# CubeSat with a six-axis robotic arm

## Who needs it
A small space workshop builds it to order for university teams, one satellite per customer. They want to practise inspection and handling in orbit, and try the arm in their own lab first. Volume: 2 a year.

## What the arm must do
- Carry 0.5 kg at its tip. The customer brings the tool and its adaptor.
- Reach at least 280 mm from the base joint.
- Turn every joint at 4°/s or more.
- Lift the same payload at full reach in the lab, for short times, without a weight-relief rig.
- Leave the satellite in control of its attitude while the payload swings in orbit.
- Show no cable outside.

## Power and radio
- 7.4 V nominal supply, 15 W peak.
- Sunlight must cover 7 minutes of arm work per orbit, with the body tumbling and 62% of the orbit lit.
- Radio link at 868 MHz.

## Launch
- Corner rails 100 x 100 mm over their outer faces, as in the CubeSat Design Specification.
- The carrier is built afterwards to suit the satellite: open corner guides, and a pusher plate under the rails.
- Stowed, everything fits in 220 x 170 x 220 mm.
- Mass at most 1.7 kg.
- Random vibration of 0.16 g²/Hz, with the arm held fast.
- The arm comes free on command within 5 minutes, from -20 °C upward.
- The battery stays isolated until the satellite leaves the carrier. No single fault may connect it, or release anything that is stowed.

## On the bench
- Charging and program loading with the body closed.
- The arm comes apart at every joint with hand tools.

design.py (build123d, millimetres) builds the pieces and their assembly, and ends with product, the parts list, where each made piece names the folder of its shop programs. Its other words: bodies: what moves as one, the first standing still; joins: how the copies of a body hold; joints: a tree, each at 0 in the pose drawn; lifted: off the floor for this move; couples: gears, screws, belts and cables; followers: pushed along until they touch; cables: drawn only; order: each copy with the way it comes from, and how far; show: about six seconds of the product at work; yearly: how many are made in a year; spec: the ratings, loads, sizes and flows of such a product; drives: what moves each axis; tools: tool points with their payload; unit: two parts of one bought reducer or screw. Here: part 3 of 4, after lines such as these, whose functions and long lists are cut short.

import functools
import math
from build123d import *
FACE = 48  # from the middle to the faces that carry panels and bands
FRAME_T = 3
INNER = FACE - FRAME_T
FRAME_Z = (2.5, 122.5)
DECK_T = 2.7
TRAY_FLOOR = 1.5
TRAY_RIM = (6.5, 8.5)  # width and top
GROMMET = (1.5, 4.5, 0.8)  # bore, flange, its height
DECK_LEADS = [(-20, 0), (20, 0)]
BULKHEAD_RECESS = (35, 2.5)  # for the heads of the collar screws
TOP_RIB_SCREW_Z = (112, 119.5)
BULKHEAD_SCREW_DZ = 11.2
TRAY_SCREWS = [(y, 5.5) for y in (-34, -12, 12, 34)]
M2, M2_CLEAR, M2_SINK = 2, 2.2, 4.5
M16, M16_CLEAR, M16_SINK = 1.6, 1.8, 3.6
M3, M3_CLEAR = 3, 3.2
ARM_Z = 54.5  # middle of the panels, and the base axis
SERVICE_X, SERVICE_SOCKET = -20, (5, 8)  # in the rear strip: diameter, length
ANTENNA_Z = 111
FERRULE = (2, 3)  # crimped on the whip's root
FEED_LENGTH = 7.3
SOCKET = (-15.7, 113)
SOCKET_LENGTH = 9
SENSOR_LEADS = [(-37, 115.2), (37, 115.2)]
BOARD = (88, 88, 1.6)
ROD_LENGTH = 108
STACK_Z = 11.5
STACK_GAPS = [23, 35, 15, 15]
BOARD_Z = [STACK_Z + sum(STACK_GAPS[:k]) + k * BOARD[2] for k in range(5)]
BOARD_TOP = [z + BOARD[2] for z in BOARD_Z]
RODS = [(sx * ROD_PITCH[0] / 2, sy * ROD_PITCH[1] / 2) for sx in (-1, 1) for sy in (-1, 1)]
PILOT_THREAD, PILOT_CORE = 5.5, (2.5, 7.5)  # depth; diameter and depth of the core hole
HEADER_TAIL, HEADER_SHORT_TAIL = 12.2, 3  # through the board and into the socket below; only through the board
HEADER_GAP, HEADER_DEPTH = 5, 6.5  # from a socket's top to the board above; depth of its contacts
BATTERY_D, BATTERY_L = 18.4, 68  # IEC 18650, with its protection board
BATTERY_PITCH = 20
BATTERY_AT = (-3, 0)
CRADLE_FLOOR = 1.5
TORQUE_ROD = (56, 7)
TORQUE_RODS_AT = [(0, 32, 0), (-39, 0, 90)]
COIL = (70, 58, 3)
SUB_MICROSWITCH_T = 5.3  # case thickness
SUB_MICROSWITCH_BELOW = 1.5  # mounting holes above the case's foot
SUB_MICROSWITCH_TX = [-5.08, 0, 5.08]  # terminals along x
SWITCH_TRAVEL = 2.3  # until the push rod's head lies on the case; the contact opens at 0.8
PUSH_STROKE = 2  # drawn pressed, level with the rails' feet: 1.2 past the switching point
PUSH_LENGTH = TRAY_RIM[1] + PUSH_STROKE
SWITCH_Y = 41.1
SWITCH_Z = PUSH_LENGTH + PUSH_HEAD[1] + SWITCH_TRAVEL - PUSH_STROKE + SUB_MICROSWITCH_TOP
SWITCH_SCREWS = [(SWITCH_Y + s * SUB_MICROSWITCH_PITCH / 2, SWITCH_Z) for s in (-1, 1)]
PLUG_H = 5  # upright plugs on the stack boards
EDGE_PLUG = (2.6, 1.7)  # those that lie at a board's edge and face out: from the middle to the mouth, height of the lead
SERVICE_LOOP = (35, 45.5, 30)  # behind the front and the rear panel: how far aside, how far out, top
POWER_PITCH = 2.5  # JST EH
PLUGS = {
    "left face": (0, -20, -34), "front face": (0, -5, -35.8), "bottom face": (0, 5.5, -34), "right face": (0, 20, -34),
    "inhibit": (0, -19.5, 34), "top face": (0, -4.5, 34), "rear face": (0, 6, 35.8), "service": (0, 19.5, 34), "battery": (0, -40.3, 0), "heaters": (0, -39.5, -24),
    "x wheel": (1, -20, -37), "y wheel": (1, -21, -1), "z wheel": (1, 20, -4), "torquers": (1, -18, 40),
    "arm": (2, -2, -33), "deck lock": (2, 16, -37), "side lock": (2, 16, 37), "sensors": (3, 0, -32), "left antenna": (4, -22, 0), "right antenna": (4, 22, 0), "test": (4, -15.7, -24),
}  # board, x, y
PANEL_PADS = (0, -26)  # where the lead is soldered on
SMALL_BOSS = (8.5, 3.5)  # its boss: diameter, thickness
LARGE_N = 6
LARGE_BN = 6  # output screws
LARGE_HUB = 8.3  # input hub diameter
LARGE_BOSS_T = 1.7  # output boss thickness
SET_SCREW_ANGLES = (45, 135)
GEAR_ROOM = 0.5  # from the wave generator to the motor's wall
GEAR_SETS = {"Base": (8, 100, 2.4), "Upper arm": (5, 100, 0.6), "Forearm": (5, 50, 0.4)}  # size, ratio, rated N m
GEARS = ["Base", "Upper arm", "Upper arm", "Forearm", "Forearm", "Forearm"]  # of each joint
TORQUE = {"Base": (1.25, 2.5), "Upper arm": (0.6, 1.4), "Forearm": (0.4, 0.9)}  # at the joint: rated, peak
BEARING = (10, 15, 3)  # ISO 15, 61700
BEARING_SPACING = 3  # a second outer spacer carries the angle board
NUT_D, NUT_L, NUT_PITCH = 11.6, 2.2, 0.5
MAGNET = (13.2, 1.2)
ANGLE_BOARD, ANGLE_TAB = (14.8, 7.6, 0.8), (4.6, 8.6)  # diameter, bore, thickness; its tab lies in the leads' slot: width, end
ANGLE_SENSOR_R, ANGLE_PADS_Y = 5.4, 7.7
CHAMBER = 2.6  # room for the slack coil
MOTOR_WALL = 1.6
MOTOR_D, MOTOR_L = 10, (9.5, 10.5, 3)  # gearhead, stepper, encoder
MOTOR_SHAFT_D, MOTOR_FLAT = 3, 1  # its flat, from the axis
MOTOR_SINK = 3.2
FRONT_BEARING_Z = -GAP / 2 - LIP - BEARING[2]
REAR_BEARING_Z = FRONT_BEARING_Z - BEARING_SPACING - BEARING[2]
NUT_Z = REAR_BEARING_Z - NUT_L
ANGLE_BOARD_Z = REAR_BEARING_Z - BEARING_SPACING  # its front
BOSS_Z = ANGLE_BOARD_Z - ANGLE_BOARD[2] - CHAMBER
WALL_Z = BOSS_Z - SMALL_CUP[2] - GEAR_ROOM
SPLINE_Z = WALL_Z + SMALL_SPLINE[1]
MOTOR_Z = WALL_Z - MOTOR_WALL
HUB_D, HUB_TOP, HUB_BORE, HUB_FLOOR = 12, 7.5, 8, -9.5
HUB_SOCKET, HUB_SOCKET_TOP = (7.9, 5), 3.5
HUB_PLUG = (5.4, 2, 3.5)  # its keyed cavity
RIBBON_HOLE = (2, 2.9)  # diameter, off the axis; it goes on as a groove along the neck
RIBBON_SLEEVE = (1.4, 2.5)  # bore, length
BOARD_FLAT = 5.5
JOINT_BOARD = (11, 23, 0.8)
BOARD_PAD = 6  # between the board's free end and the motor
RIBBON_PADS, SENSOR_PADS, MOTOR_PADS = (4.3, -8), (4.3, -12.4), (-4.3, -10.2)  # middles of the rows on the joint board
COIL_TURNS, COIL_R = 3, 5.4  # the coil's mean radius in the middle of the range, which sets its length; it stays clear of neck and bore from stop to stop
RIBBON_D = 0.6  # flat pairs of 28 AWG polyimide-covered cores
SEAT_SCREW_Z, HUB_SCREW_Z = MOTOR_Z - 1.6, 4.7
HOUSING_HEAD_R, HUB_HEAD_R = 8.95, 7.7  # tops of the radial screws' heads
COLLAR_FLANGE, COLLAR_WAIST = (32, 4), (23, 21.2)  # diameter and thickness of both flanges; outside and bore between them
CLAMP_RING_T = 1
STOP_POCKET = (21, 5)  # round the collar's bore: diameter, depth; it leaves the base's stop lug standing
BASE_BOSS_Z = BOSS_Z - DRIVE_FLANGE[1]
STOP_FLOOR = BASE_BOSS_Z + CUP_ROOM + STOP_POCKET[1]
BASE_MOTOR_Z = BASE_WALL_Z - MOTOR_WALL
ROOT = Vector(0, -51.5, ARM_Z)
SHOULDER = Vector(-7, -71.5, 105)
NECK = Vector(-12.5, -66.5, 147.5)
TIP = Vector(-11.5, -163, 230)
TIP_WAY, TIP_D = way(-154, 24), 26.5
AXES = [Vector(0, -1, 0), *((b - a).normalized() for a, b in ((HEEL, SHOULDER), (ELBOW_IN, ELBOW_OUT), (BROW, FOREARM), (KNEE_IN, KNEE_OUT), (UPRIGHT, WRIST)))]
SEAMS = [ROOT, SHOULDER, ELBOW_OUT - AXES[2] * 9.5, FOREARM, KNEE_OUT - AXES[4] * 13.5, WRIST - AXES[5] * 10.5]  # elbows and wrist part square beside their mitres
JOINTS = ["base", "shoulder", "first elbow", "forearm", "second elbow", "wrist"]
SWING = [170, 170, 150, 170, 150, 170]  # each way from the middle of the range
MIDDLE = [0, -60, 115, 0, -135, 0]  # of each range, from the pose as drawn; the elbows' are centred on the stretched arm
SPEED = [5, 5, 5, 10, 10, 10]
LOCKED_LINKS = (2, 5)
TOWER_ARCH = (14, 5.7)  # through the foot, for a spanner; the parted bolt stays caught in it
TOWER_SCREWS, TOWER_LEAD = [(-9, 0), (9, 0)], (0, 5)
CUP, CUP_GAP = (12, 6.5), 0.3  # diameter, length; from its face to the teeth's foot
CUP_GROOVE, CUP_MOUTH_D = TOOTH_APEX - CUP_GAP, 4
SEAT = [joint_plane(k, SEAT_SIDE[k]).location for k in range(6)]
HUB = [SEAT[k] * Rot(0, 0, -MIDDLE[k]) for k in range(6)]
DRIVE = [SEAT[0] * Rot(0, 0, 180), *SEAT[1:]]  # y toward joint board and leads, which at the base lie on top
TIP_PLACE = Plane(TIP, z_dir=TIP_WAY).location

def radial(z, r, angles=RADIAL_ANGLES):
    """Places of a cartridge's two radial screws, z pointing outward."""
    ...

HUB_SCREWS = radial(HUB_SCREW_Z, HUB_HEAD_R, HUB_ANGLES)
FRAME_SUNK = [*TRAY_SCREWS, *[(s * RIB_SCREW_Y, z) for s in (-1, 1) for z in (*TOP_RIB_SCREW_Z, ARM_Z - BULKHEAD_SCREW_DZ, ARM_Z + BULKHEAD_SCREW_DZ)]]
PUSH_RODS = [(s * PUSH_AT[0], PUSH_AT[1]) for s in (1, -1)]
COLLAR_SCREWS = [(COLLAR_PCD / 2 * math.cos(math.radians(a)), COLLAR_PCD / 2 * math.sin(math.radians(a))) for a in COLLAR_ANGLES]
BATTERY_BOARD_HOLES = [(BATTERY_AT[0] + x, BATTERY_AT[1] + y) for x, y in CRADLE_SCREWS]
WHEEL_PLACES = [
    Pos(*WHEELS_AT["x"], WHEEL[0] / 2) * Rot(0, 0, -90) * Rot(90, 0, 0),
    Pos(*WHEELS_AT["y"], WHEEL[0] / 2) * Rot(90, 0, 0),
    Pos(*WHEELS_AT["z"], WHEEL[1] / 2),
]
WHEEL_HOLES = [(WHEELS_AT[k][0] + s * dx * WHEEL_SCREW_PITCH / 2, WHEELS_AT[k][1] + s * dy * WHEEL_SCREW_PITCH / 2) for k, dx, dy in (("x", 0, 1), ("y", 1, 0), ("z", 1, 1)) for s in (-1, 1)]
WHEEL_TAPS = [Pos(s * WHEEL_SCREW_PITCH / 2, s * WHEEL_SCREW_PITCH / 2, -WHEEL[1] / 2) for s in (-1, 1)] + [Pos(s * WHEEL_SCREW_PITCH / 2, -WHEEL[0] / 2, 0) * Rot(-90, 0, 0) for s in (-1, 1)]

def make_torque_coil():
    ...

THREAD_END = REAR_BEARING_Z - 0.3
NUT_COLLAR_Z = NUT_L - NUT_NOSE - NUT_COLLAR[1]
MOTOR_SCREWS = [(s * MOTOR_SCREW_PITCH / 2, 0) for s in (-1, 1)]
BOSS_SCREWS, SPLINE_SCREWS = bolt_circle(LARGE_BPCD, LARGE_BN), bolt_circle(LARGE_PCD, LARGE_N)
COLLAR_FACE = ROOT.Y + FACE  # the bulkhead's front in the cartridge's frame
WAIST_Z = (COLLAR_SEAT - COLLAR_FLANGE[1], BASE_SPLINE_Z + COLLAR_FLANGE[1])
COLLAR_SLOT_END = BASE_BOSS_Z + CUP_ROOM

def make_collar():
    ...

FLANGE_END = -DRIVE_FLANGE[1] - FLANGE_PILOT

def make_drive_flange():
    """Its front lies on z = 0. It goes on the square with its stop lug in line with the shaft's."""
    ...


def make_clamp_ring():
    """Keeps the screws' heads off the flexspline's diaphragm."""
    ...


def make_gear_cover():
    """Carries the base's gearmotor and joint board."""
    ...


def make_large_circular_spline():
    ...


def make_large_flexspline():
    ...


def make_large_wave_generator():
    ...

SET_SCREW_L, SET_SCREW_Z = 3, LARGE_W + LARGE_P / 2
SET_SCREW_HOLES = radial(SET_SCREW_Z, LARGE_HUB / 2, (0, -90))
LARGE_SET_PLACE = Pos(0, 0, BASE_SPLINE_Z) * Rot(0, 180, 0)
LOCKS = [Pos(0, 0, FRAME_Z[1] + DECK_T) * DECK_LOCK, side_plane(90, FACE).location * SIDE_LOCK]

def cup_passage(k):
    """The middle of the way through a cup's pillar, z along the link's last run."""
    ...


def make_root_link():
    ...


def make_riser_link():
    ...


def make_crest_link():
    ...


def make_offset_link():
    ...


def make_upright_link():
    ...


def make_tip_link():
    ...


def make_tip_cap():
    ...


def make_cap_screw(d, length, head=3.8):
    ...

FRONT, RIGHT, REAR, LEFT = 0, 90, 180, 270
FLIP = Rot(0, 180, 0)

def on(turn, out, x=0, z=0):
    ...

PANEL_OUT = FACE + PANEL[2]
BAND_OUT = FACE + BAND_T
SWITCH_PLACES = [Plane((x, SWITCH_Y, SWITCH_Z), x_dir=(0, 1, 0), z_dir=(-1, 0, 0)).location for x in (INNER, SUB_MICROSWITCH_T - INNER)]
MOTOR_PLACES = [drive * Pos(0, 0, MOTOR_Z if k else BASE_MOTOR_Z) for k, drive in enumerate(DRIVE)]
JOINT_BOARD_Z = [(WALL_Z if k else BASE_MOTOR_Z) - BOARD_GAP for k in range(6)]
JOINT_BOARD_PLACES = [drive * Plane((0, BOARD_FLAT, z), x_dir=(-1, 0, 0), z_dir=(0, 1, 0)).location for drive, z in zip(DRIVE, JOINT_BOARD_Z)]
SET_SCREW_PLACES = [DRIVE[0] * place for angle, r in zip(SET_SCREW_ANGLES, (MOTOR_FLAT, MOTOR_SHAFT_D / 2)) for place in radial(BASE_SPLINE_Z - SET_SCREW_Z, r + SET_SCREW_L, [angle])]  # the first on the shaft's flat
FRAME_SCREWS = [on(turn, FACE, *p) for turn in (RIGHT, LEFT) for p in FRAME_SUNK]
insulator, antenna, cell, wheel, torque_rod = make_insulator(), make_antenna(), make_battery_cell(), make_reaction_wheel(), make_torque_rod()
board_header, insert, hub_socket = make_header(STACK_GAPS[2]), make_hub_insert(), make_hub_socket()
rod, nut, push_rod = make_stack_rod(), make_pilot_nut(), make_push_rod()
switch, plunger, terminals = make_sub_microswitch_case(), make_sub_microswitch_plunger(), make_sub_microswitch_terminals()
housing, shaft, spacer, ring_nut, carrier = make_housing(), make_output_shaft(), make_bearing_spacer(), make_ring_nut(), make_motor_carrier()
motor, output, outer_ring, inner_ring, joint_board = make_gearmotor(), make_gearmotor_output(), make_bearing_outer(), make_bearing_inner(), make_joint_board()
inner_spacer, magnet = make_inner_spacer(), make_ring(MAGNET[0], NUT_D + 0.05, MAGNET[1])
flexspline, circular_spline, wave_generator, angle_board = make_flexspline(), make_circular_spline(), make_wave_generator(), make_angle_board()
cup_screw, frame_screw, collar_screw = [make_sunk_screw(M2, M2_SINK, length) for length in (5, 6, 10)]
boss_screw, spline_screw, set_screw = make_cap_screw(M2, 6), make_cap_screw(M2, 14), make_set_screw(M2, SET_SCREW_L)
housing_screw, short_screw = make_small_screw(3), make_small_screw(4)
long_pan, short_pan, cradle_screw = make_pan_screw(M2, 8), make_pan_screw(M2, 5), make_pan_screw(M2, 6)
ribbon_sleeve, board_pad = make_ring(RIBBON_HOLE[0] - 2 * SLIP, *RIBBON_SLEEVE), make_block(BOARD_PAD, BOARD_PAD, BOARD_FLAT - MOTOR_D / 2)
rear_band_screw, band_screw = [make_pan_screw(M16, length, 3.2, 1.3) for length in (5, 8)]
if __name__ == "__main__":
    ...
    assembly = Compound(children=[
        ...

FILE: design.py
        *[Pos(x, y, BOARD_Z[0]) * FLIP * cradle_screw for x, y in BATTERY_BOARD_HOLES],  # Cradle screw
        *[Pos(*BATTERY_AT, BOARD_TOP[0] + CRADLE_FLOOR + BATTERY_D / 2) * Rot(0, 0, a) * Pos(-BATTERY_L / 2, BATTERY_PITCH / 2) * Rot(0, 90, 0) * cell for a in (0, 180)],  # Battery cell
        *[Pos(0, 0, BOARD_TOP[1]) * place * wheel for place in WHEEL_PLACES],  # Reaction wheel
        *[Pos(x, y, BOARD_Z[1]) * FLIP * short_pan for x, y in WHEEL_HOLES],  # Wheel screw
        *[Pos(x, y, BOARD_TOP[1]) * Rot(0, 0, a) * torque_rod for x, y, a in TORQUE_RODS_AT],  # Torque rod
        Pos(0, 0, FRAME_Z[1]) * make_torque_coil(),  # Torque coil-1
        *[place * switch for place in SWITCH_PLACES],  # Separation switch
        *[place * plunger for place in SWITCH_PLACES],  # Switch plunger
        *[place * terminals for place in SWITCH_PLACES],  # Switch terminals
        *[Pos(s * (INNER - SUB_MICROSWITCH_T), y, z) * Rot(0, -s * 90, 0) * band_screw for s in (1, -1) for y, z in SWITCH_SCREWS],  # Switch screw
        *[Pos(x, y, PUSH_LENGTH) * FLIP * push_rod for x, y in PUSH_RODS],  # Push rod
        SEAT[0] * make_collar(),  # Base collar-1
        *[SEAT[0] * Pos(x, y, COLLAR_FACE - BULKHEAD_RECESS[1]) * collar_screw for x, y in COLLAR_SCREWS],  # Collar screw
        *[seat * housing for seat in SEAT[1:]],  # Joint housing
        *[seat * Pos(0, 0, z) * outer_ring for seat in SEAT for z in (FRONT_BEARING_Z, REAR_BEARING_Z)],  # Bearing outer ring
        *[hub * Pos(0, 0, z) * inner_ring for hub in HUB for z in (FRONT_BEARING_Z, REAR_BEARING_Z)],  # Bearing inner ring
        *[seat * Pos(0, 0, z - BEARING_SPACING) * spacer for seat in SEAT for z in (FRONT_BEARING_Z, REAR_BEARING_Z)],  # Bearing spacer
        *[hub * shaft for hub in HUB],  # Output shaft
        *[hub * Pos(0, RIBBON_HOLE[1], HUB_FLOOR - RIBBON_SLEEVE[1]) * ribbon_sleeve for hub in HUB[:5]],  # Ribbon sleeve
        *[hub * Pos(0, 0, HUB_SOCKET_TOP) * hub_socket for hub in HUB[:5]],  # Hub socket
        *[hub * Pos(0, 0, FRONT_BEARING_Z - BEARING_SPACING) * inner_spacer for hub in HUB],  # Inner spacer
        *[hub * Pos(0, 0, NUT_Z) * ring_nut for hub in HUB],  # Ring nut
        *[hub * Pos(0, 0, NUT_Z + NUT_COLLAR_Z - MAGNET[1]) * magnet for hub in HUB],  # Encoder magnet
        *[drive * Pos(0, 0, ANGLE_BOARD_Z - ANGLE_BOARD[2]) * angle_board for drive in DRIVE],  # Angle board
        HUB[0] * Pos(0, 0, BOSS_Z) * make_drive_flange(),  # Drive flange-1
        HUB[0] * Pos(0, 0, BOSS_Z + FLANGE_END) * FLIP * make_cap_screw(M2, 12),  # Flange screw-1
        HUB[0] * LARGE_SET_PLACE * make_large_flexspline(),  # Base flexspline-1
        HUB[0] * Pos(0, 0, BASE_BOSS_Z - LARGE_BOSS_T - CLAMP_RING_T) * make_clamp_ring(),  # Clamp ring-1
        *[HUB[0] * Pos(x, y, BASE_BOSS_Z - LARGE_BOSS_T - CLAMP_RING_T) * FLIP * boss_screw for x, y in BOSS_SCREWS],  # Boss screw
        DRIVE[0] * LARGE_SET_PLACE * make_large_circular_spline(),  # Base circular spline-1
        DRIVE[0] * Rot(0, 0, SET_SCREW_ANGLES[0] - 180) * LARGE_SET_PLACE * make_large_wave_generator(),  # Base wave generator-1
        *[place * set_screw for place in SET_SCREW_PLACES],  # Set screw
        DRIVE[0] * make_gear_cover(),  # Gear cover-1
        *[DRIVE[0] * Pos(x, y, BASE_MOTOR_Z) * FLIP * spline_screw for x, y in SPLINE_SCREWS],  # Spline screw
        *[hub * Pos(0, 0, BOSS_Z) * flexspline for hub in HUB[1:3]],  # Upper arm flexspline
        *[seat * Pos(0, 0, SPLINE_Z) * circular_spline for seat in SEAT[1:3]],  # Upper arm circular spline
        *[seat * Pos(0, 0, WALL_Z + GEAR_ROOM) * wave_generator for seat in SEAT[1:3]],  # Upper arm wave generator
        *[hub * Pos(0, 0, BOSS_Z) * flexspline for hub in HUB[3:]],  # Forearm flexspline
        *[seat * Pos(0, 0, SPLINE_Z) * circular_spline for seat in SEAT[3:]],  # Forearm circular spline
        *[seat * Pos(0, 0, WALL_Z + GEAR_ROOM) * wave_generator for seat in SEAT[3:]],  # Forearm wave generator
        *[hub * Pos(0, 0, BOSS_Z - SMALL_BOSS[1]) * FLIP * cup_screw for hub in HUB[1:]],  # Flexspline screw
        *[seat * carrier for seat in SEAT[1:]],  # Motor carrier
        *[place * motor for place in MOTOR_PLACES],  # Gearmotor
        *[place * Rot(0, 0, 0 if k else SET_SCREW_ANGLES[0]) * output for k, place in enumerate(MOTOR_PLACES)],  # Gearmotor output
        *[place * Pos(x, y, MOTOR_WALL + (M16_SINK - MOTOR_SINK) / 2) * short_screw for place in MOTOR_PLACES for x, y in MOTOR_SCREWS],  # Motor screw
        *[place * joint_board for place in JOINT_BOARD_PLACES],  # Joint board
        *[place * Pos(0, BOARD_PAD + 1 - JOINT_BOARD[1]) * FLIP * board_pad for place in JOINT_BOARD_PLACES],  # Board pad
        *[seat * place * housing_screw for seat in SEAT[1:] for place in radial(SEAT_SCREW_Z, HOUSING_HEAD_R)],  # Housing screw
        *[hub * insert for hub in HUB],  # Hub insert
        *[hub * place * short_screw for hub in HUB for place in HUB_SCREWS],  # Hub screw
        HUB[0] * make_root_link(),  # Root link-1
        HUB[1] * make_riser_link(),  # Riser link-1
        HUB[2] * make_crest_link(),  # Crest link-1
        HUB[3] * make_offset_link(),  # Offset link-1
        HUB[4] * make_upright_link(),  # Upright link-1
        HUB[5] * make_tip_link(),  # Tip link-1
        TIP_PLACE * make_tip_cap(),  # Tip cap-1
    ])


# ---- The product
BODIES = ["satellite", "root link", "riser link", "crest link", "offset link", "upright link", "tip link"]
PANELS = ["Lock panel-1", "Side panel-1", "Front panel-1", "Rear panel-1"]
PANEL_FIELDS = [("Front cell field", 1), ("Cell field", 0), ("Front cell field", 0), ("Cell field", 1)]  # the right face has the front's notched fields, round its lock
UP, DOWN = (0, 0, 1), (0, 0, -1)
OUT = {FRONT: (0, -1, 0), RIGHT: (1, 0, 0), REAR: (0, 1, 0), LEFT: (-1, 0, 0)}


def copies(name, count, first=1):
    return [f"{name}-{first + i}" for i in range(count)]


def of_joint(name, k, count=1):
    return copies(name, count, k * count + 1)


def gear(part, k):
    return f"{GEARS[k]} {part}-{GEARS[:k + 1].count(GEARS[k])}"


def joint_housing(k):
    return f"Joint housing-{k}" if k else "Base collar-1"


def motor_mount(k):
    return f"Motor carrier-{k}" if k else "Gear cover-1"


def fixed_side(k):
    parts = (("Bearing outer ring", 2), ("Bearing spacer", 2), ("Angle board", 1), ("Gearmotor", 1), ("Motor screw", 2), ("Joint board", 1), ("Board pad", 1))
    return [joint_housing(k), motor_mount(k), gear("circular spline", k), *[c for name, count in parts for c in of_joint(name, k, count)], *of_joint("Housing screw", k - 1, 2)]


def turning_side(k):
    parts = (("Output shaft", 1), ("Bearing inner ring", 2), ("Inner spacer", 1), ("Ring nut", 1), ("Encoder magnet", 1), ("Hub insert", 1), ("Hub screw", 2))
    fixing = [f"Flexspline screw-{k}"] if k else ["Drive flange-1", "Flange screw-1", "Clamp ring-1", *copies("Boss screw", LARGE_BN)]
    return [*[c for name, count in parts for c in of_joint(name, k, count)], gear("flexspline", k), *fixing]


def rotor(k):
    return [f"Gearmotor output-{k + 1}", gear("wave generator", k), *copies("Set screw", 0 if k else 2)]


def shell(k):
    return BODIES[k + 1].capitalize() + "-1"


def put(names, side=None, travel=20):
    names = [names] if isinstance(names, str) else names
    return {"put": names, "from": list(side), "travel": travel} if side else {"put": names}


def one_by_one(names, places, travel=12):
    return [put(name, Plane(place).z_dir, travel) for name, place in zip(names, places)]


def gear_steps(k):
    """The flexspline goes on the shaft's square, the circular spline over it, and last the motor with its wave generator."""
    behind, cup, ring, drive = -AXES[k], *[put(name, -AXES[k], 40) for name in (gear("flexspline", k), gear("circular spline", k), f"@drive {k + 1}")]
    if k:
        return [cup, put(f"Flexspline screw-{k}", behind), ring, drive, *one_by_one(of_joint("Housing screw", k - 1, 2), [SEAT[k] * p for p in radial(SEAT_SCREW_Z, HOUSING_HEAD_R)])]
    return [put("Drive flange-1", behind, 40), put("Flange screw-1", behind, 40), cup, put("Clamp ring-1", behind, 30), put(copies("Boss screw", LARGE_BN), behind, 30),
            ring, drive, put(copies("Spline screw", LARGE_N), behind, 40)]


def cartridge_steps(k):
    n, ahead, behind, up, deep = k + 1, AXES[k], -AXES[k], Plane(DRIVE[k]).y_dir, 35 if k else 50
    front, rear = [[f"Bearing outer ring-{i}", f"Bearing inner ring-{i}"] for i in (2 * n - 1, 2 * n)]
    first, second = of_joint("Bearing spacer", k, 2)
    return [
        {"group": f"board {n}", "steps": [put(f"Joint board-{n}"), put(f"Board pad-{n}", -up)]},
        {"group": f"drive {n}", "steps": [
            put(motor_mount(k)), put([f"Gearmotor-{n}", f"Gearmotor output-{n}"], behind), put(of_joint("Motor screw", k, 2), ahead),
            put(gear("wave generator", k), ahead), *one_by_one(rotor(k)[2:], SET_SCREW_PLACES, 16), put(f"@board {n}", up)]},
        {"group": f"nut {n}", "steps": [put(f"Ring nut-{n}"), put(f"Encoder magnet-{n}", behind)]},
        {"group": f"cartridge {n}", "steps": [
            put(joint_housing(k)), put(front, behind, deep), put(first, behind, deep), put(f"Output shaft-{n}", ahead, 25), put(f"Inner spacer-{n}", behind, deep), put(rear, behind, deep),
            *[put(f"Ribbon sleeve-{n}", behind, deep)] * (k < 5),
            put(f"@nut {n}", behind, deep), put(second, behind, deep), put(f"Angle board-{n}", behind, deep), *gear_steps(k),
            *[put(f"Hub socket-{n}", ahead)] * (k < 5)]},
    ]


def link_group(k):
    """At the bench a link gets its insert, its lead and the next cartridge."""
    n = k + 1
    far = put(f"@cartridge {n + 1}", AXES[n], 60) if k < 5 else put("Tip cap-1", TIP_WAY)
    return {"group": f"link {n}", "steps": [put(shell(k)), put(f"Hub insert-{n}", -AXES[k]), far]}


def hub_steps(k, group):
    """The link's lead is plugged into the hub's socket, and the link pushed on and screwed."""
    return [put(group, AXES[k]), *one_by_one(of_joint("Hub screw", k, 2), [HUB[k] * p for p in HUB_SCREWS])]


def frame_screws(n, *heights):
    """Those of side frame n at these heights, first the ones at the front, then the ones at the rear."""
    places = [(i, place.position) for i, place in enumerate(FRAME_SCREWS, 1)][(n - 1) * len(FRAME_SUNK):n * len(FRAME_SUNK)]
    return [[f"Frame screw-{i}" for i, at in places if at.Y * s > 0 and round(at.Z, 1) in [round(z, 1) for z in heights]] for s in (-1, 1)]


def side_steps(n, turn, other):
    return [
        {"group": f"side {n}", "steps": [put(f"Side frame-{n}"), put([f"Separation switch-{n}", f"Switch plunger-{n}", f"Switch terminals-{n}"], OUT[other]), put(of_joint("Switch screw", n - 1, 2), OUT[other]),
                                         *[put("Lock grommet-2", OUT[other])] * (turn == RIGHT)]},
        put(f"@side {n}", OUT[turn]), put(copies("Frame screw", len(TRAY_SCREWS), (n - 1) * len(FRAME_SUNK) + 1), OUT[turn])]


def band_steps(n, turn, other):
    """The whip goes into its insulator from behind. Bonded in, the insulator holds the band until its screws go in; the coax is soldered to the ferrule through the open top."""
    return [
        {"group": f"antenna {n}", "steps": [put(f"Antenna insulator-{n}"), put(f"Antenna-{n}", OUT[other], 90)]},
        {"group": f"band {n}", "steps": [put(f"Band-{n}"), put(f"@antenna {n}", OUT[turn])]}, put(f"@band {n}", OUT[turn])]


def rib_steps():
    """Each rib is screwed into its pocket of the right frame as soon as it is placed; the left frame then closes over all four."""
    middle = (ARM_Z - BULKHEAD_SCREW_DZ, ARM_Z + BULKHEAD_SCREW_DZ)
    screws = {n: frame_screws(n, *middle) + frame_screws(n, *TOP_RIB_SCREW_Z) for n in (1, 2)}
    ribs = (put("@bulkhead", OUT[FRONT], 80), put("@rear rib", OUT[REAR]), put("@front band", OUT[FRONT]), put("Top rib-2", OUT[REAR]))
    return [*[step for rib, pair in zip(ribs, screws[1]) for step in (rib, put(pair, OUT[RIGHT]))],
            *side_steps(2, LEFT, RIGHT), put([c for pair in screws[2] for c in pair], OUT[LEFT])]


def panel_steps(k, turn, *fittings):
    """Cells and sensors are bonded on at the bench."""
    return [{"group": f"panel {k + 1}", "steps": [put(PANELS[k]), put([c for names in (*fittings, of_joint(*PANEL_FIELDS[k], 2)) for c in names], OUT[turn])]}, put(f"@panel {k + 1}", OUT[turn]),
            put(of_joint("Panel screw", k, 4), OUT[turn]), put(of_joint("Corner patch", k, 4), OUT[turn])]


def lock_steps(n):
    """Washer, sleeve and bolt go in from below. A tower comes off from outside, for a new bolt after each trial."""
    out = Plane(LOCKS[n - 1]).z_dir
    return [{"group": f"lock {n}", "steps": [put(f"Lock tower-{n}"), put(f"Breaker washer-{n}", -out, 30), put([f"Bolt breaker-{n}", f"Breaker bolt-{n}"], -out, 30)]},
            put(f"@lock {n}", out), put(of_joint("Tower screw", n - 1, 2), out)]


def cable(d, finish, points):
    """A cable through points; each is a place on the satellite, or (body, place)."""
    points = [p if isinstance(p[0], str) else (BODIES[0], p) for p in map(tuple, points)]
    at = [Vector(p) for _, p in points]
    steps = [(b - a).normalized() for a, b in zip(at, at[1:])]
    return {"d": d, "finish": finish, "through": [[body, list(p), list((a + b).normalized())] for (body, _), p, a, b in zip(points, at, steps[:1] + steps, steps + steps[-1:])]}


def within(body, place, points):
    return [(body, (place * Pos(p)).position) for p in points]

def polar(r, angle, z):
    return r * math.cos(math.radians(angle)), r * math.sin(math.radians(angle)), z


def past_the_gear(k, pads, along, x):
    """From a row of pads on joint board k, over the circular spline and into the leads' slot; x is the lead's lane there."""
    top, z = BOARD_FLAT + JOINT_BOARD[2], JOINT_BOARD_Z[k] + pads[1] + along
    if k:
        return [(-pads[0], top, z), (0.5 - pads[0], top + 1.1, z + 1.6), (x / 2 - 1.2, 8.2, MOTOR_Z - 1.5), (x, 8.45, WALL_Z), (x, 8.45, SPLINE_Z)]
    over = COLLAR_FLANGE[0] / 2 + RIBBON_D
    return [(-pads[0], top, z), (0.5 - pads[0], top + 3, z + 0.8), (x / 2 - 1, over - 2.5, BASE_MOTOR_Z - 3.5), (x, over, BASE_MOTOR_Z + 1.5), (x, over, WAIST_Z[1]),
            (x, over - 2, WAIST_Z[1] + 7), (x, COLLAR_WAIST[0] / 2 + 0.5, COLLAR_SLOT_END - 1.5), (x, STOP_POCKET[0] / 2, STOP_FLOOR - 1.6)]


def ribbon(k, side):
    """From joint board k past the gear, through the slack coil and the hollow shaft, to the hub's socket; side 1 is the supply pair, -1 the data pair."""
    apart, lane = side * RIBBON_D / 2, 1 + 0.4 * side
    coil_z, off = BOSS_Z + CHAMBER / 2 + apart, RIBBON_HOLE[1]
    inward = [(lane, 7.9, BOSS_Z - 1.6), (lane - 1.4, 7.1, coil_z - 0.9)] if k else [(lane, 9, BOSS_Z - 0.2), (lane - 1.4, 7.3, coil_z - 0.2)]
    lead = [*past_the_gear(k, RIBBON_PADS, 4 * apart, lane), *inward]
    start, end = 125, 30 - MIDDLE[k] + 360 * COIL_TURNS - (0 if k else 180)
    mean, spread = COIL_R * (end - start + MIDDLE[k]) / (end - start), RIBBON_D * (end - start) / 360
    outer, inner = mean + spread / 2, mean - spread / 2
    count = round((end - start) / 45)
    coil = [polar(outer + (inner - outer) * i / count, start + (end - start) * i / count, coil_z) for i in range(count + 1)]
    hub = [(1.5, off + 0.9, coil_z - 0.3), (-0.3, off + 0.5, ANGLE_BOARD_Z - 0.9), (0, off - 0.3, NUT_Z + 1.2), (0, off - 0.1, HUB_FLOOR), (0, off - 0.7, HUB_FLOOR + 2.5),
           (0, 0.5, HUB_SOCKET_TOP - HUB_SOCKET[1] - 2), (0, 0, HUB_SOCKET_TOP - HUB_SOCKET[1])]
    return cable(RIBBON_D, "orange plastic", [*within(BODIES[k], DRIVE[k], lead + coil), *within(BODIES[k + 1], HUB[k] * Pos(apart, 0), hub)])


def sensor_lead(k, lane=-1.4):
    """From joint board k to the tab of its angle board."""
    last = [(lane, 8.4, BOSS_Z - 0.5) if k else (lane, 9, BOSS_Z - 0.2), (lane, ANGLE_PADS_Y + 0.2, ANGLE_BOARD_Z - ANGLE_BOARD[2])]
    return cable(RIBBON_D, "orange plastic", within(BODIES[k], DRIVE[k], past_the_gear(k, SENSOR_PADS, 0, lane) + last))


def link_lead(k, side):
    """From the socket in hub k to the plug of the next joint board."""
    link, apart = BODIES[k + 1], side * RIBBON_D / 2
    return cable(RIBBON_D, "orange plastic", [
        *within(link, HUB[k] * Pos(apart, 0), [(0, 0, HUB_SOCKET_TOP - HUB_PLUG[2]), (0, 0, HUB_SOCKET_TOP), (0, 0, HUB_TOP)]),
        *within(link, SEAT[k + 1] * Pos(apart, 0, apart), RIBBON_WAYS[k]), *within(link, SEAT[k + 1], [(4 * apart, 7, INLET_Z[k + 1] - 2), (4 * apart, 7, INLET_Z[k + 1])])])


def hairpin(first, last, r=7.2, foot=-45, head=-33):
    """A service loop beside the motor, between two angles."""
    return [polar(r, first, foot), polar(r, first, head - 3), polar(r, (first + last) / 2, head), polar(r, last, head - 3), polar(r, last, foot)]


INLET_Z = [z - JOINT_BOARD[1] + 1.5 for z in JOINT_BOARD_Z]  # in each joint board's plug
RISER = Plane(SEAT[2].inverse() * Plane(SHOULDER, z_dir=NECK - SHOULDER).location)
RIBBON_WAYS = [
    [(0.5, -1, -51), (3.5, -3, -49.5), *hairpin(295, 340), (5.5, 1.5, -52), (1.5, 5.5, -52.5)],
    [*[RISER.from_local_coords(polar(6, 90 * i, 16 + 3 * i)) for i in range(9)], (0, 14, -48), (0, 8.5, -49.5)],
    [(33, 9.5, -94.5), (28, 7, -91), (20, 4, -86), *[(SEAT[3].inverse() * cup_passage(2) * Pos(0, 0, z)).position for z in (-8, 6)], *hairpin(225, 180), (-5.5, 3.5, -52.5), (-1.5, 6, -52.5)],
    [(-4.5, 12.5, -42.5), (-7, 4, -44), *hairpin(160, 210, foot=-41)[1:], (-4.5, -2, -49.5), (-0.5, 1.5, -52), (0, 5.5, -50.5)],
    [(6, 7, -62), (2, 1, -57), (-3, -4, -51), *hairpin(225, 180), (-4.5, 0, -50), (-1, 5, -49.5)],
]  # through each link, in the next cartridge's frame, with slack to plug the lead in before the link goes on its hub


def motor_lead(k):
    pad_z = JOINT_BOARD_Z[k] + MOTOR_PADS[1]
    return cable(RIBBON_D, "orange plastic", within(BODIES[k], DRIVE[k], [polar(MOTOR_D / 2, -10, (MOTOR_Z if k else BASE_MOTOR_Z) - sum(MOTOR_L[:2]) + 1.5), polar(6.2, 0, pad_z - 6.5), polar(6.3, 18, pad_z - 2.5), (-MOTOR_PADS[0], BOARD_FLAT, pad_z)]))


def plug(name, shift=0, height=PLUG_H, dy=0):
    """The last two points of a lead that comes down into a plug."""
    board, x, y = PLUGS[name]
    return [(x + shift, y + dy, BOARD_TOP[board] + h) for h in (height, 0)]


def down_the_rear(x, high):
    """The harness runs down the boards' rear notches."""
    y = BOARD[1] / 2 - 2
    return [(x, y, high), (x, y, BOARD_Z[1] - 2)]


def from_panel(turn):
    return [on(turn, out, PANEL_PADS[0], ARM_Z + PANEL_PADS[1] + rise).position for out, rise in ((FACE, 0), (FACE - 2, -3))]


def service_loop(turn, name):
    """A lead of 80 lies folded behind its panel, staked beside its pads; it is plugged in at the board's edge while the panel is held 60 off."""
    (aside, out, top), (_, x, y) = SERVICE_LOOP, PLUGS[name]
    side, low = -abs(x), BOARD_TOP[0] + EDGE_PLUG[1]
    fold = [(-6, out, top - 3.5), (-18, out, top), (6 - aside, out, top), (-aside, out, (top + low) / 2 + 1), (6 - aside, out, low + 2), (side - 8, out, low + 0.5), (side - 1, out - 2, low), (side, out - 5, low), (side, abs(y) + EDGE_PLUG[0], low)]
    return [*from_panel(turn)[:1], *[on(turn, depth, along, z).position for along, depth, z in [(-1.5, out + 0.5, top - 3), *fold]]]


def from_lock(n):
    """From the bolt breaker's heaters through the tower's arch and the grommet under it."""
    return [(LOCKS[n] * Pos(TOWER_LEAD[0], TOWER_LEAD[1] - off, z)).position for off, z in ((0.6, TOWER_ARCH[1]), (0, 2), (0, -FRAME_T - GROMMET[2]))]


def wire(*points, d=0.8, finish="white plastic"):
    return cable(d, finish, points)


CELL_Z = BOARD_TOP[0] + CRADLE_FLOOR + BATTERY_D / 2
CELL_ENDS = (BATTERY_AT[0] - BATTERY_L / 2, BATTERY_AT[0] + BATTERY_L / 2)
CELL_SIDE = (BATTERY_PITCH + BATTERY_D) / 2  # where the leads of heater foil and thermistor leave
TERMINAL_AT = (INNER - SUB_MICROSWITCH_T / 2, SWITCH_Y + SUB_MICROSWITCH_TX[0], SWITCH_Z + SUB_MICROSWITCH_BELOW + 3)
FERRULE_AT = (BAND_OUT - FEED_LENGTH - FERRULE[1] / 2, ANTENNA_Z + FERRULE[0] / 2)
DECK_UNDER = FRAME_Z[1] - COIL[2] - 3
HARNESS = [
    *[wire(*[(x, ROOT.Y - INLET_Z[0] + y, ARM_Z + 7) for y in (0, 3)], (x + 2, 25, 64.5), (x + 4.5, 22, 68.5), (x + 5, 10, 70), (x + 5, -6, 70.8), (x + 5, -22, 70.8), (x + 5, -38, 71),
           (x + 5, -41.7, 73.5), (x + 3, -41, 80), (x, -36.5, 83), *plug("arm", x, 7), d=RIBBON_D, finish="orange plastic") for x in (-1.2, 1.2)],
    wire((CELL_ENDS[0], -10, CELL_Z), (-40, -9, CELL_Z + 1), (-40.5, -4.5, CELL_Z - 0.5), *plug("battery", dy=-POWER_PITCH), d=1, finish="red plastic"),
    wire((CELL_ENDS[0], 10, CELL_Z), (-41, 9, CELL_Z + 1), (-42, 3, CELL_Z + 0.5), *plug("battery"), d=1, finish="black plastic"),
    wire((CELL_ENDS[1], 10, CELL_Z), (34, 7, CELL_Z), (35, 0, CELL_Z), (34, -7, CELL_Z), (CELL_ENDS[1], -10, CELL_Z), d=1, finish="red plastic"),
    wire((CELL_ENDS[1], 6, CELL_Z + 5), (33, 3.5, CELL_Z + 6), *[(x, 0, CELL_Z + 8) for x in (29, 22, 0, -28, -35)], (-39, 1.5, CELL_Z + 4), *plug("battery", dy=POWER_PITCH)),
    wire((-22, -CELL_SIDE, CELL_Z), (-27, -21.5, CELL_Z + 1), (-35, -22.5, CELL_Z + 1), (-39, -22.5, CELL_Z - 1.5), *plug("heaters", dy=1.5)),
    wire((-22, CELL_SIDE, CELL_Z), (-27, 21.5, CELL_Z + 2), (-37, 20, CELL_Z + 6), (-42, 12, CELL_Z + 7), (-42.5, 0, CELL_Z + 7), (-42, -16, CELL_Z + 6), (-40.5, -25, CELL_Z + 1), *plug("heaters", dy=-1.5)),
    *[wire((x, y, z), (x, y, z + s * deep), (x + 4, y, z + s * (deep + 2)), (-x - 4, y, z + s * (deep + 2)), (-x, y, z + s * deep), (-x, y, z), d=0.6)
      for x, y in DECK_LEADS[:1] for z, s, deep in ((FRAME_Z[0], 1, TRAY_FLOOR + 1), (FRAME_Z[1] + DECK_T, -1, DECK_T + 1))],
    wire((0, BAND_OUT - SOCKET_LENGTH, ANTENNA_Z), (0, 37, 112), (-4, 34, 113), (-7, 38, 112), *down_the_rear(-7, 105), (-10, 39.5, 27), (-17, 35, 24), *plug("inhibit", 0, 7), d=1.2, finish="red plastic"),
    wire(TERMINAL_AT, (41.5, 37, 29.5), (37.5, 41.5, 31), (28, 42.5, 31), (12, 37, 30), (-8, 34, 29), (-13.5, 34, 25), *plug("inhibit", 5, 7), d=1.2, finish="red plastic"),
    wire((-TERMINAL_AT[0], *TERMINAL_AT[1:]), (-41.5, 34.5, 29.5), (-37, 31, 31), (-29, 31.5, 29), (-25, 33.5, 24.5), *plug("inhibit", -5, 7), d=1.2, finish="red plastic"),
    wire(*service_loop(FRONT, "front face")),
    wire(*from_panel(LEFT), (-44, -10, 27), (-42.5, -24, 27), (-36, -30, 25), (-24, -32.5, 23), *plug("left face"), d=1.2),
    wire(*service_loop(REAR, "rear face")),
    wire(*from_panel(RIGHT), (44, -10, 24), (43.5, -30, 25), (39, -41, 25), (30, -42.5, 25), (22, -37, 23), *plug("right face"), d=1.2),
    *[wire((x, y, FRAME_Z[0]), (x, y, 5.2), (x * 0.8, -8, 7.5), (x * 0.1 + 2, -35, 7), (x * 0.1 + 3, -41.5, 10.5), (x * 0.1 + 3, -42, 18), (5, -37, 22.5), *plug("bottom face")) for x, y in DECK_LEADS],
    *[wire((x, y, FRAME_Z[1] + DECK_T), (x, y, FRAME_Z[1] - 2), (x * 0.9, 8, DECK_UNDER), (6, 34, DECK_UNDER), *down_the_rear(2 + x / 20, 107), (-3, 37, 24), *plug("top face")) for x, y in DECK_LEADS],
    wire((-SERVICE_X, PANEL_OUT - SERVICE_SOCKET[1], ARM_Z), (-SERVICE_X - 1, 38.5, ARM_Z - 1), (12, 39, 50), *down_the_rear(7, 42), (11, 39, 27), (18, 35, 23), *plug("service")),
    wire((-4, COIL[1] / 2 + 3, FRAME_Z[1] - COIL[2]), (-3.5, 36, 116), (-3, 41, 110), (-3, 42, 100), (-3, 42, 68), (-6, 41.5, 55), (-15, 40, 49), *plug("torquers")),
    wire((-24.5, 35.5, BOARD_TOP[1] + 5), (-24, 38.5, 45), (-21.5, 40, 46), *plug("torquers", -2)),
    wire((-39, 25, BOARD_TOP[1] + TORQUE_ROD[1]), (-37, 27, 49), (-27, 33, 51), (-19, 39, 48), *plug("torquers", 2)),
    wire(*from_lock(0), (16, -21, DECK_UNDER), (9, -36, 113), (7, -42, 107), (7, -42, 88), (11, -39.5, 83), *plug("deck lock"), d=1),
    wire(*from_lock(1), (42.8, 3, 61), (42.8, 20, 67), (42.8, 33, 70.3), (40, 39, 70.3), (34, 42.5, 70.3), (12, 42.5, 70.3), (7, 42, 73.5), (8, 41, 80), (12, 38.5, 82.5), *plug("side lock"), d=1),
    wire((-22, -32.5, 52), (-21.5, -35, 51), (-20, -37, 47), *plug("x wheel")),
    wire((-21, 4.5, 52), (-21, 1, 51), (-21, -1, 47), *plug("y wheel")),
    wire((20, 1.5, 50), (20, -2, 49.5), (20, -4, 46), *plug("z wheel")),
    *[wire((x, -BAND_OUT, z), (x, -INNER, z), (x * 0.9, -42.5, z), (x * 0.7, -42, z), (x * 0.3, -40.5, z - 0.5), (x * 0.1, -42, 107), (x * 0.08, -40, 102), (x * 0.06, -34, 100), *plug("sensors", x * 0.06), d=0.7) for x, z in SENSOR_LEADS],
    *[wire((s * FERRULE_AT[0], 0, FERRULE_AT[1]), (s * 38, 0, ANTENNA_Z + 2), (s * 33, 0, ANTENNA_Z + 1), (s * 27, 0, 109.5), (PLUGS[name][1], 0, BOARD_TOP[4] + 1), d=1.1, finish="grey plastic") for s, name in ((-1, "left antenna"), (1, "right antenna"))],
    wire((SOCKET[0], -44, SOCKET[1]), (SOCKET[0], -38, 112.5), (SOCKET[0], -30, 109.5), (*PLUGS["test"][1:], BOARD_TOP[4] + 1), d=1.1, finish="grey plastic"),
]

# Rails. SOLAR 14 V: six faces of 2.2 to 2.4 W, each on its own plug and diode, or 15 V from the service socket. The LT3652, behind a diode of its own, holds it at the cells' best point and charges to 8.2 V
# at 0.65 A at most, only from 0 to 40 C, and only while VBAT or the service socket is live. CELLS 7.4 V: two protected 18650 cells, balanced by their centre tap, behind a 3 A fuse.
# VBAT: the same behind the safety socket and both separation switches (normally closed) in series. If a cell's protection has opened, 22 k from behind that diode lift VBAT over the 3.75 V that start the charger.
# Cell heaters (55 ohm, up to 3.5 W): from SOLAR alone, by a thermostat that is on under 5 C, so they need no computer and cannot drain the cells. AUX 3.3 V, from SOLAR or VBAT: thermostat and watchdog.
# 5 V, 3 A (2.3 A with everything running): power board; it shuts off under 6.4 V and starts again at 7 V, and the watchdog cycles it when the computer has been silent for a minute.
# It reaches each board over a current limiter and header pins of its own: computer 0.3 A, radio 0.3 A, attitude 1 A, arm 1.8 A. 3.3 V: a regulator on each board.
# ARM 5 V, 1.35 A (all six motors of 0.2 A, and 0.15 A of logic): 2 A fuse and a switch on the arm board, which the computer opens to stop all drives; over the ribbon to the six joint boards.
# Each stepper: two DRV8837 on its joint board, by the motor lead, which also brings its quadrature encoder. Each output angle: the MLX90397 on the angle board, by the sensor lead (3.3 V, I2C). No brakes.
# RELEASE 7.4 V: VBAT behind a switch that the computer closes only for a release, and a fuse each for antennas and locks; the arm board's controller switches the returns, so no single fault fires one.
# Antennas: a main and a spare burn resistor under each pair of ties (0.55 A a line for 5 s), over the side panels' leads. Locks: a main and a spare heater in each (0.9 A for one to two minutes, one at a time), from the arm board.
# Reaction wheels (own drivers, I2C, behind a switch of the computer's), torque rods and coil (DRV8837): attitude board. Sun and horizon sensors: computer board.
# Antennas (868 MHz; the coax shields are grounded at the board), test socket, magnetometer: radio board. The service socket also brings the computer's SWD; the computer loads the other controllers.
# Energy: tumbling, 1.5 faces x 2.3 W x 62% sunlight x 88% give 1.9 W. Housekeeping with the wheels off takes 0.9 W, and 9 W of arm and wheels for 8 minutes an orbit 0.75 W.
# A lead of several cores is drawn as one cable, and its plug is left undrawn
CABLES = [*[part(k, side) for k in range(5) for part in (ribbon, link_lead) for side in (1, -1)], *[lead(k) for k in range(6) for lead in (motor_lead, sensor_lead)], *HARNESS]

AL, AL7, TI = "aluminium 6061-T6", "aluminium 7075-T6", "titanium grade 2"
DARK, GREY, PALE = "#23272c paint", "#555e68 paint", "#a9b6c4 plastic"
GEARMOTOR = "stepper gear motor 10 mm, 5 V 0.2 A, planetary 35:1, 0.018 N m rated, 0.036 N m peak, with quadrature encoder"
BALL_BEARING = "ball bearing 61700 10 x 15 x 3, stainless, vacuum grease"
BOLT_BREAKER = "shape-memory bolt breaker 10.2 x 12.7 with two heaters of 9 ohm, 7.4 V 6 W, and its notched, dry-lubricated titanium bolt for 650 N"
MICROSWITCH = "sealed long-stroke microswitch 13.3 x 6.5 x 5.3, 3 A 12 V, 1.2 N, trips at 0.8, total travel 2.3"


def made(name, material, finish, **more):
    return {name: {"folder": name.lower().replace(" ", "_"), "material": material, "finish": finish, **more}}


def bought(name, what, material, finish, grams, **more):
    return {name: {"bought": what, "material": material, "finish": finish, "grams": grams, **more}}


def thread(male, d, pitch, start, end):
    return {"male": male, "d": d, "pitch": pitch, "from": list(start), "to": list(end)}


def gear_set(name, grams, **generator):
    """Filled with vacuum grease; grams of circular spline, flexspline and wave generator."""
    what = "strain wave reducer, cup component set {}, {} to 1, {} N m".format(*GEAR_SETS[name])
    return {**bought(name + " circular spline", what, "cast iron", "grey steel", grams[0]), **bought(name + " flexspline", what, "alloy steel", "bright steel", grams[1], flexible=True),
            **bought(name + " wave generator", what, "bearing steel", "bright steel", grams[2], **generator)}


def small_screw(name, length):
    return bought(name, f"countersunk screw M1.6 x {length}, ISO 7046, A2", "stainless steel 304", "stainless steel", 0.08, threads=[thread(True, M16, 0.35, (0, 0, -1), (0, 0, -length))])


product = {
    "name": "CubeSat with six-axis robotic arm",
    "yearly": 2,
    "pieces": {
        **made("Side frame", AL7, "dark grey anodised aluminium"), **made("Bottom deck", AL, "anodised aluminium", threads=[thread(False, M3, 0.5, (x, y, STACK_Z), (x, y, FRAME_Z[0])) for x, y in RODS]),
        **made("Top deck", AL, "anodised aluminium"),
        **made("Top rib", AL, "anodised aluminium"), **made("Rear rib", AL, "anodised aluminium"), **made("Bulkhead", AL, "anodised aluminium"),
        **made("Band", AL, DARK), **made("Front band", AL, GREY), **made("Port plate", AL, DARK),
        **made("Antenna insulator", "PA12", "black plastic"), **made("Lock tower", AL7, "dark grey anodised aluminium"),
        **made("Lock cup", TI, "titanium", threads=[thread(False, M3, 0.5, (0, 0, CUP_GROOVE), (0, 0, CUP[1]))]),
        **made("Pilot nut", "stainless steel 303", "stainless steel", threads=[thread(False, M3, 0.5, (0, 0, 0), (0, 0, PILOT_THREAD))]), **made("Inner spacer", "stainless steel 303", "stainless steel"),
        **made("Side panel", "FR4", "black plastic"), **made("Lock panel", "FR4", "black plastic"), **made("Front panel", "FR4", "#4f5a66 plastic"), **made("Rear panel", "FR4", "black plastic"),
        **{k: v for name in ("Power", "Attitude", "Arm", "Computer", "Radio", "Joint", "Angle") for k, v in made(name + " board", "FR4", "green plastic").items()},
        **made("Battery cradle", "phenolic laminate", "brown plastic"), **made("Push rod", "stainless steel 303", "stainless steel"),
        **made("Base collar", AL7, "aluminium"), **made("Drive flange", AL7, "aluminium"), **made("Clamp ring", "stainless steel 303", "stainless steel"), **made("Gear cover", AL7, "aluminium"),
        **made("Joint housing", AL7, "aluminium"), **made("Bearing spacer", "stainless steel 303", "stainless steel"), **made("Motor carrier", AL7, "aluminium"),
        **made("Output shaft", TI, "titanium", threads=[thread(True, BEARING[0], NUT_PITCH, (0, 0, NUT_Z), (0, 0, THREAD_END))]),
        **made("Ring nut", AL7, "aluminium", threads=[thread(False, BEARING[0], NUT_PITCH, (0, 0, 0), (0, 0, NUT_L))]),
        **{k: v for body in BODIES[1:] for k, v in made(body.capitalize(), "PA12", "white paint").items()},
        **made("Hub insert", AL7, "aluminium"), **made("Tip cap", AL, "white paint"),
        **bought("Antenna", "superelastic nickel-titanium whip 1 x 85, gold-plated, with crimped solder ferrule", "titanium", "bronze", 0.5),
        **bought("Hub socket", "keyed miniature socket, 4 contacts of 2 A with solder cups, 7.9 x 5", "pbt", "black plastic", 0.3),
        **bought("Service socket", "nano circular socket, 5 contacts of 1 A, 5 x 8", "brass", "nickel", 0.6),
        **bought("Burn resistor", "chip resistor 2010, 27 ohm, 2 W for 5 s", "ceramic", "black plastic", 0.03),
        **bought("Gearmotor", GEARMOTOR, "steel", "stainless steel", 10, threads=[thread(False, M16, 0.35, (x, y, 0), (x, y, -3.2)) for x, y in MOTOR_SCREWS]),
        **bought("Gearmotor output", GEARMOTOR, "steel", "steel", 0.5),
        **gear_set("Base", (13, 5.1, 7.8), threads=[thread(False, M2, 0.4, hole.position, (hole * Pos(0, 0, (MOTOR_SHAFT_D - LARGE_HUB) / 2)).position) for hole in SET_SCREW_HOLES]),
        **gear_set("Upper arm", (1.7, 1.5, 2)), **gear_set("Forearm", (1.7, 1.5, 2)),
        **bought("Bearing outer ring", BALL_BEARING, "stainless steel 420", "stainless steel", 0.9), **bought("Bearing inner ring", BALL_BEARING, "stainless steel 420", "stainless steel", 0.5),
        **bought("Bolt breaker", BOLT_BREAKER, "titanium", "#a8452f rubber", 6), **bought("Breaker bolt", BOLT_BREAKER, "titanium", "titanium", 0.9),
        **bought("Breaker washer", "insulating washer 10 x 5.3 x 0.5, glass-epoxy G10", "FR4", "green plastic", 0.05),
        **bought("Arch cover", "self-adhesive black polyimide film 17 x 9 x 0.1", "PET", "#2c343c plastic", 0.02),
        **bought("Encoder magnet", "ring magnet 13.2 x 11.6 x 1.2, magnetised across, samarium cobalt", "steel", "nickel", 0.3),
        **bought("Deck grommet", "silicone grommet for a 3 mm hole", "silicone", "grey rubber", 0.03), **bought("Lock grommet", "silicone grommet for a 3 mm hole, long", "silicone", "grey rubber", 0.04),
        **bought("Sensor sleeve", "silicone cable sleeve 1.6 x 1", "silicone", "grey rubber", 0.01),
        **bought("Ribbon sleeve", "silicone strain relief sleeve 2 x 1.4", "silicone", "grey rubber", 0.01),
        **bought("Corner patch", "self-adhesive black polyimide film 0.1", "PET", "#2c343c plastic", 0.01), **bought("Board pad", "self-adhesive silicone pad 6 x 6 x 0.5", "silicone", "grey rubber", 0.02),
        **bought("Cell field", "solar cell field 88.5 x 47.6 under cover glass, 7 V 1.2 W", "glass", "#26357a plastic", 9),
        **bought("Front cell field", "solar cell field 88.5 x 47.6 under cover glass, notched, 7 V 1.1 W", "glass", "#26357a plastic", 8.7),
        **bought("Deck cell field", "solar cell field 94 x 46.6 under cover glass, on polyimide, 7 V 1.2 W", "glass", "#9d9dd2 plastic", 11),
        **bought("Pierced cell field", "solar cell field 94 x 46.6 under cover glass, on polyimide, pierced, 7 V 1.1 W", "glass", "#9d9dd2 plastic", 10.3),
        **bought("Panel sensor", "photodiode 6.3 x 1.8, surface mount", "glass", "black plastic", 0.03),
        **bought("Sun sensor", "digital sun sensor 13.6 x 8, 3.3 V", "aluminium", DARK, 0.7), **bought("Horizon sensor", "thermopile horizon sensor 8 x 8.4, 3.3 V", "aluminium", DARK, 0.5),
        **bought("Slit window", "filter glass 11.2 x 2.2", "glass", PALE, 0.04), **bought("Sun window", "filter glass 5.8 x 3.8", "glass", PALE, 0.04),
        **bought("Horizon window", "infrared filter glass 7 x 3.8", "glass", PALE, 0.05), **bought("Retroreflector", "glass retroreflector tile 5.8 x 3.8", "glass", PALE, 0.04),
        **bought("Test socket", "coaxial test socket 50 ohm with dust cap", "brass", "#6b6b66 paint", 0.7),
        **bought("Safety socket", "remove-before-flight pin socket with break contact, 3 A", "brass", "nickel", 0.6),
        **bought("Battery cell", "lithium-ion cell 18650, 3.7 V 2.6 Ah, with protection, thermistor, self-limiting heater foil and tabs", "steel", "#d9a21b plastic", 48),
        **bought("Reaction wheel", "sealed reaction wheel 25 x 25 x 17 with its driver, 5 V 0.8 W, 6 mN m s", "aluminium", "anodised aluminium", 48,
                 threads=[thread(False, M2, 0.4, tap.position, (tap * Pos(0, 0, 4.5)).position) for tap in WHEEL_TAPS]),
        **bought("Torque rod", "magnetic torque rod 56 x 7, 5 V 0.3 W", "copper", "copper", 16), **bought("Torque coil", "air-core torque coil 70 x 70, 5 V 0.3 W", "copper", "copper", 26),
        **bought("Separation switch", MICROSWITCH, "pbt", "black plastic", 0.5), **bought("Switch plunger", MICROSWITCH, "pbt", "red plastic", 0.01),
        **bought("Switch terminals", MICROSWITCH, "brass", "nickel", 0.05),
        **made("Battery spacer", AL, "aluminium"), **made("Drive bay spacer", AL, "aluminium"),
        **bought("Board spacer", f"aluminium round spacer M3 x {STACK_GAPS[2]}, plain, outside 6", "aluminium", "aluminium", 0.8),
        **{k: v for name, gap, tail in zip(("Battery", "Drive bay", "Board"), STACK_GAPS, (HEADER_SHORT_TAIL, HEADER_TAIL, HEADER_TAIL))
           for k, v in bought(name + " header", f"PC/104 stack-through socket 2x26, 2.54 mm pitch, body {gap - HEADER_GAP} high, tails {tail}", "pbt", "black plastic", round(5 + 0.18 * gap, 1)).items()},
        **bought("Radio header", "pin header 2x26, 2.54 mm pitch, pins 8.1", "pbt", "black plastic", 3.5),
        **small_screw("Panel screw", 4), **small_screw("Motor screw", 4), **small_screw("Housing screw", 3), **small_screw("Hub screw", 4),
        **{name: {"bought": what} for name, what in {
            "Frame screw": "ISO10642 M2x6", "Collar screw": "ISO10642 M2x10", "Band screw": "ISO7045 M1.6x8", "Rear band screw": "ISO7045 M1.6x5", "Port screw": "ISO7045 M2x8",
            "Front band screw": "ISO7045 M2x5", "Wheel screw": "ISO7045 M2x5", "Switch screw": "ISO7045 M1.6x8", "Cradle screw": "ISO7045 M2x6",
            "Flexspline screw": "ISO10642 M2x5", "Flange screw": "ISO4762 M2x12", "Boss screw": "ISO4762 M2x6", "Spline screw": "ISO4762 M2x14", "Set screw": f"ISO4026 M2x{SET_SCREW_L}",
            "Tower screw": "ISO4762 M2x12", "Stack rod": f"ROD M3x{ROD_LENGTH}", "Port washer": "ISO7089 M2"}.items()},
    },
    "bodies": {
        BODIES[0]: ["Bottom deck-1"],
        **{BODIES[k + 1]: [shell(k), *turning_side(k), *([f"Ribbon sleeve-{k + 1}", f"Hub socket-{k + 1}", *fixed_side(k + 1)] if k < 5 else ["Tip cap-1"]),
                           *[f"Lock cup-{n}" for n, link in enumerate(LOCKED_LINKS, 1) if link == k]] for k in range(6)},
        **{f"{JOINTS[k]} rotor": rotor(k) for k in range(6)},
        **{f"{name.lower()} {n}": [f"{name}-{n}"] for name in ("Push rod", "Switch plunger") for n in (1, 2)},
    },
    "joins": [
        # all screws, stack rods and pilot nuts are set with thread locker; it is not listed here
        *[[f"{a}-{n}", f"{b}-{n}", "glue"] for n in range(1, 7) for a, b in (("Encoder magnet", "Ring nut"), ("Board pad", "Joint board"))],
        *[[a, b, "glue"] for k in range(6) for a, b in ((f"Joint board-{k + 1}", motor_mount(k)), (f"Angle board-{k + 1}", f"Bearing spacer-{2 * k + 2}"))],  # epoxy
        *[[ring, f"Output shaft-{n}", "glue"] for n in range(1, 7) for ring in (f"Bearing inner ring-{2 * n - 1}", f"Ring nut-{n}")],  # retaining compound
        *[[c, joint_housing(k), "glue"] for k in range(6) for c in of_joint("Bearing spacer", k, 2)],  # likewise: no end float
        *[[gear("wave generator", k), f"Gearmotor output-{k + 1}", "glue"] for k in range(6)],  # likewise, against the gear's end thrust
        *[[c, f"Output shaft-{k + 1}", "glue"] for k in range(6) for c in [gear("flexspline", k) if k else "Drive flange-1"]],  # likewise: it fills the square's play
        *[[gear("circular spline", k), motor_mount(k), "glue"] for k in range(1, 6)],  # and that of the dogs
        *[[f"Lock cup-{n}", shell(k), "glue"] for n, k in enumerate(LOCKED_LINKS, 1)], *[[f"Bolt breaker-{n}", f"Lock tower-{n}", "glue"] for n in (1, 2)],  # epoxy; a dab of silicone
        *[[f"{name}-{n}", f"Output shaft-{n}", "glue"] for n in range(1, 6) for name in ("Ribbon sleeve", "Hub socket")],
        *[[f"Hub insert-{k + 1}", shell(k), "glue"] for k in range(6)], *[[joint_housing(k + 1), shell(k), "glue"] for k in range(5)],  # epoxy
        *[[f"Deck grommet-{i + 1}", deck, "glue"] for i, deck in enumerate(2 * ["Top deck-1"] + 2 * ["Bottom deck-1"])],
        ["Lock grommet-1", "Top deck-1", "glue"], ["Lock grommet-2", "Side frame-1", "glue"],
        *[[f"Arch cover-{n}", f"Lock tower-{(n + 1) // 2}", "glue"] for n in range(1, 5)],
        *[[c, "Top rib-1", "glue"] for c in copies("Sensor sleeve", 2)],
        *[[patch, panel, "glue"] for k, panel in enumerate(PANELS) for patch in of_joint("Corner patch", k, 4)],
        ["Tip cap-1", shell(5), "glue"],
        *[[c, panel, "glue"] for panel, fields in zip(PANELS, PANEL_FIELDS) for c in of_joint(*fields, 2)],
        *[[c, deck, "glue"] for c, deck in zip(["Pierced cell field-1", *copies("Deck cell field", 3)], 2 * ["Top deck-1"] + 2 * ["Bottom deck-1"])],
        *[[f"{name}-{i + 1}", PANELS[i // 2], "solder"] for name in ("Panel sensor", "Burn resistor") for i in range(4)],
        *[[a + "-1", b + "-1", "glue"] for a, b in (
            ("Sun sensor", "Front band"), ("Horizon sensor", "Front band"), ("Slit window", "Sun sensor"), ("Sun window", "Sun sensor"), ("Horizon window", "Horizon sensor"),
            ("Retroreflector", "Port plate"), ("Test socket", "Port plate"), ("Torque coil", "Top deck"))],
        ["Safety socket-1", "Band-3", "glue"], ["Service socket-1", "Rear rib-1", "glue"],
        *[[f"{a}-{n}", f"{b}-{n}", "glue"] for n in (1, 2) for a, b in (("Antenna insulator", "Band"), ("Antenna insulator", "Side frame"), ("Antenna", "Antenna insulator"))],
        *[[c, "Battery cradle-1", "glue"] for c in copies("Battery cell", 2)],

        *[[c, "Attitude board-1", "glue"] for c in copies("Torque rod", 2)],
        *[[header, board + " board-1", "solder"] for header, board in (("Battery header-1", "Power"), ("Drive bay header-1", "Attitude"), ("Board header-1", "Arm"), ("Board header-2", "Computer"), ("Radio header-1", "Radio"))],
    ],
    "joints": [
        # the ranges are the controller's, which also keeps the arm off the body, the antennas and itself
        *[{"name": JOINTS[k], "type": "hinge", "on": BODIES[k], "moves": BODIES[k + 1], "at": list(SEAMS[k]), "axis": list(AXES[k]), "range": [MIDDLE[k] - SWING[k], MIDDLE[k] + SWING[k]]} for k in range(6)],
        *[{"name": f"{JOINTS[k]} rotor", "type": "hinge", "on": BODIES[k], "moves": f"{JOINTS[k]} rotor", "at": list(MOTOR_PLACES[k].position), "axis": list(AXES[k])} for k in range(6)],
        *[{"name": f"{name} {n}", "type": "slide", "on": BODIES[0], "moves": f"{body} {n}", "at": [*at, TRAY_RIM[1]], "axis": list(UP), "range": [-PUSH_STROKE, SWITCH_TRAVEL - PUSH_STROKE], "lifted": True}
          for name, body in (("separation", "push rod"), ("switch", "switch plunger")) for n, at in enumerate(PUSH_RODS, 1)],
    ],
    "followers": [{"joint": f"switch {n}", "between": [f"Switch plunger-{n}", f"Push rod-{n}"], "toward": -1} for n in (1, 2)],  # by the switch's own spring
    "couples": [{"follows": f"{JOINTS[k]} rotor", "drive": JOINTS[k], "ratio": -GEAR_SETS[GEARS[k]][1], "between": [gear("wave generator", k), gear("flexspline", k)], "unit": True} for k in range(6)],
    "drives": [{"joint": JOINTS[k], "by": [f"Gearmotor-{k + 1}", f"Gearmotor output-{k + 1}"], "rated": TORQUE[GEARS[k]][0], "peak": TORQUE[GEARS[k]][1], "speed": SPEED[k], "brake": False}
               for k in range(6)],  # sized to lift arm and payload in ground tests; for launch and handling the locks carry the arm
    "tools": [{"on": "Tip cap-1", "at": list(TIP), "payload_kg": 0.5}],  # in orbit it asks 0.03 N m of the base; on the ground, at full reach, 2 N m
    "cables": CABLES,
    "order": [
        put("Bottom deck-1"), put(copies("Deck grommet", 2, 3), UP), put(copies("Deck cell field", 2, 2), DOWN), put(copies("Push rod", 2), UP), put(copies("Stack rod", 4), UP),
        {"group": "power", "steps": [put("Power board-1"), put("Battery header-1", UP), put("Battery cradle-1", UP), put(copies("Cradle screw", 4), DOWN), put(copies("Battery cell", 2), UP)]},
        {"group": "attitude", "steps": [put("Attitude board-1"), put("Drive bay header-1", UP), put(copies("Reaction wheel", 3), UP), put(copies("Wheel screw", 6), DOWN), put(copies("Torque rod", 2), UP)]},
        put("@power", UP, 110), put(copies("Battery spacer", 4), UP, 110), put("@attitude", UP, 90), put(copies("Drive bay spacer", 4), UP, 80),
        *[{"group": name.lower(), "steps": [put(f"{name} board-1"), put(header, side)]} for name, header, side in (("Arm", "Board header-1", UP), ("Computer", "Board header-2", UP), ("Radio", "Radio header-1", DOWN))],
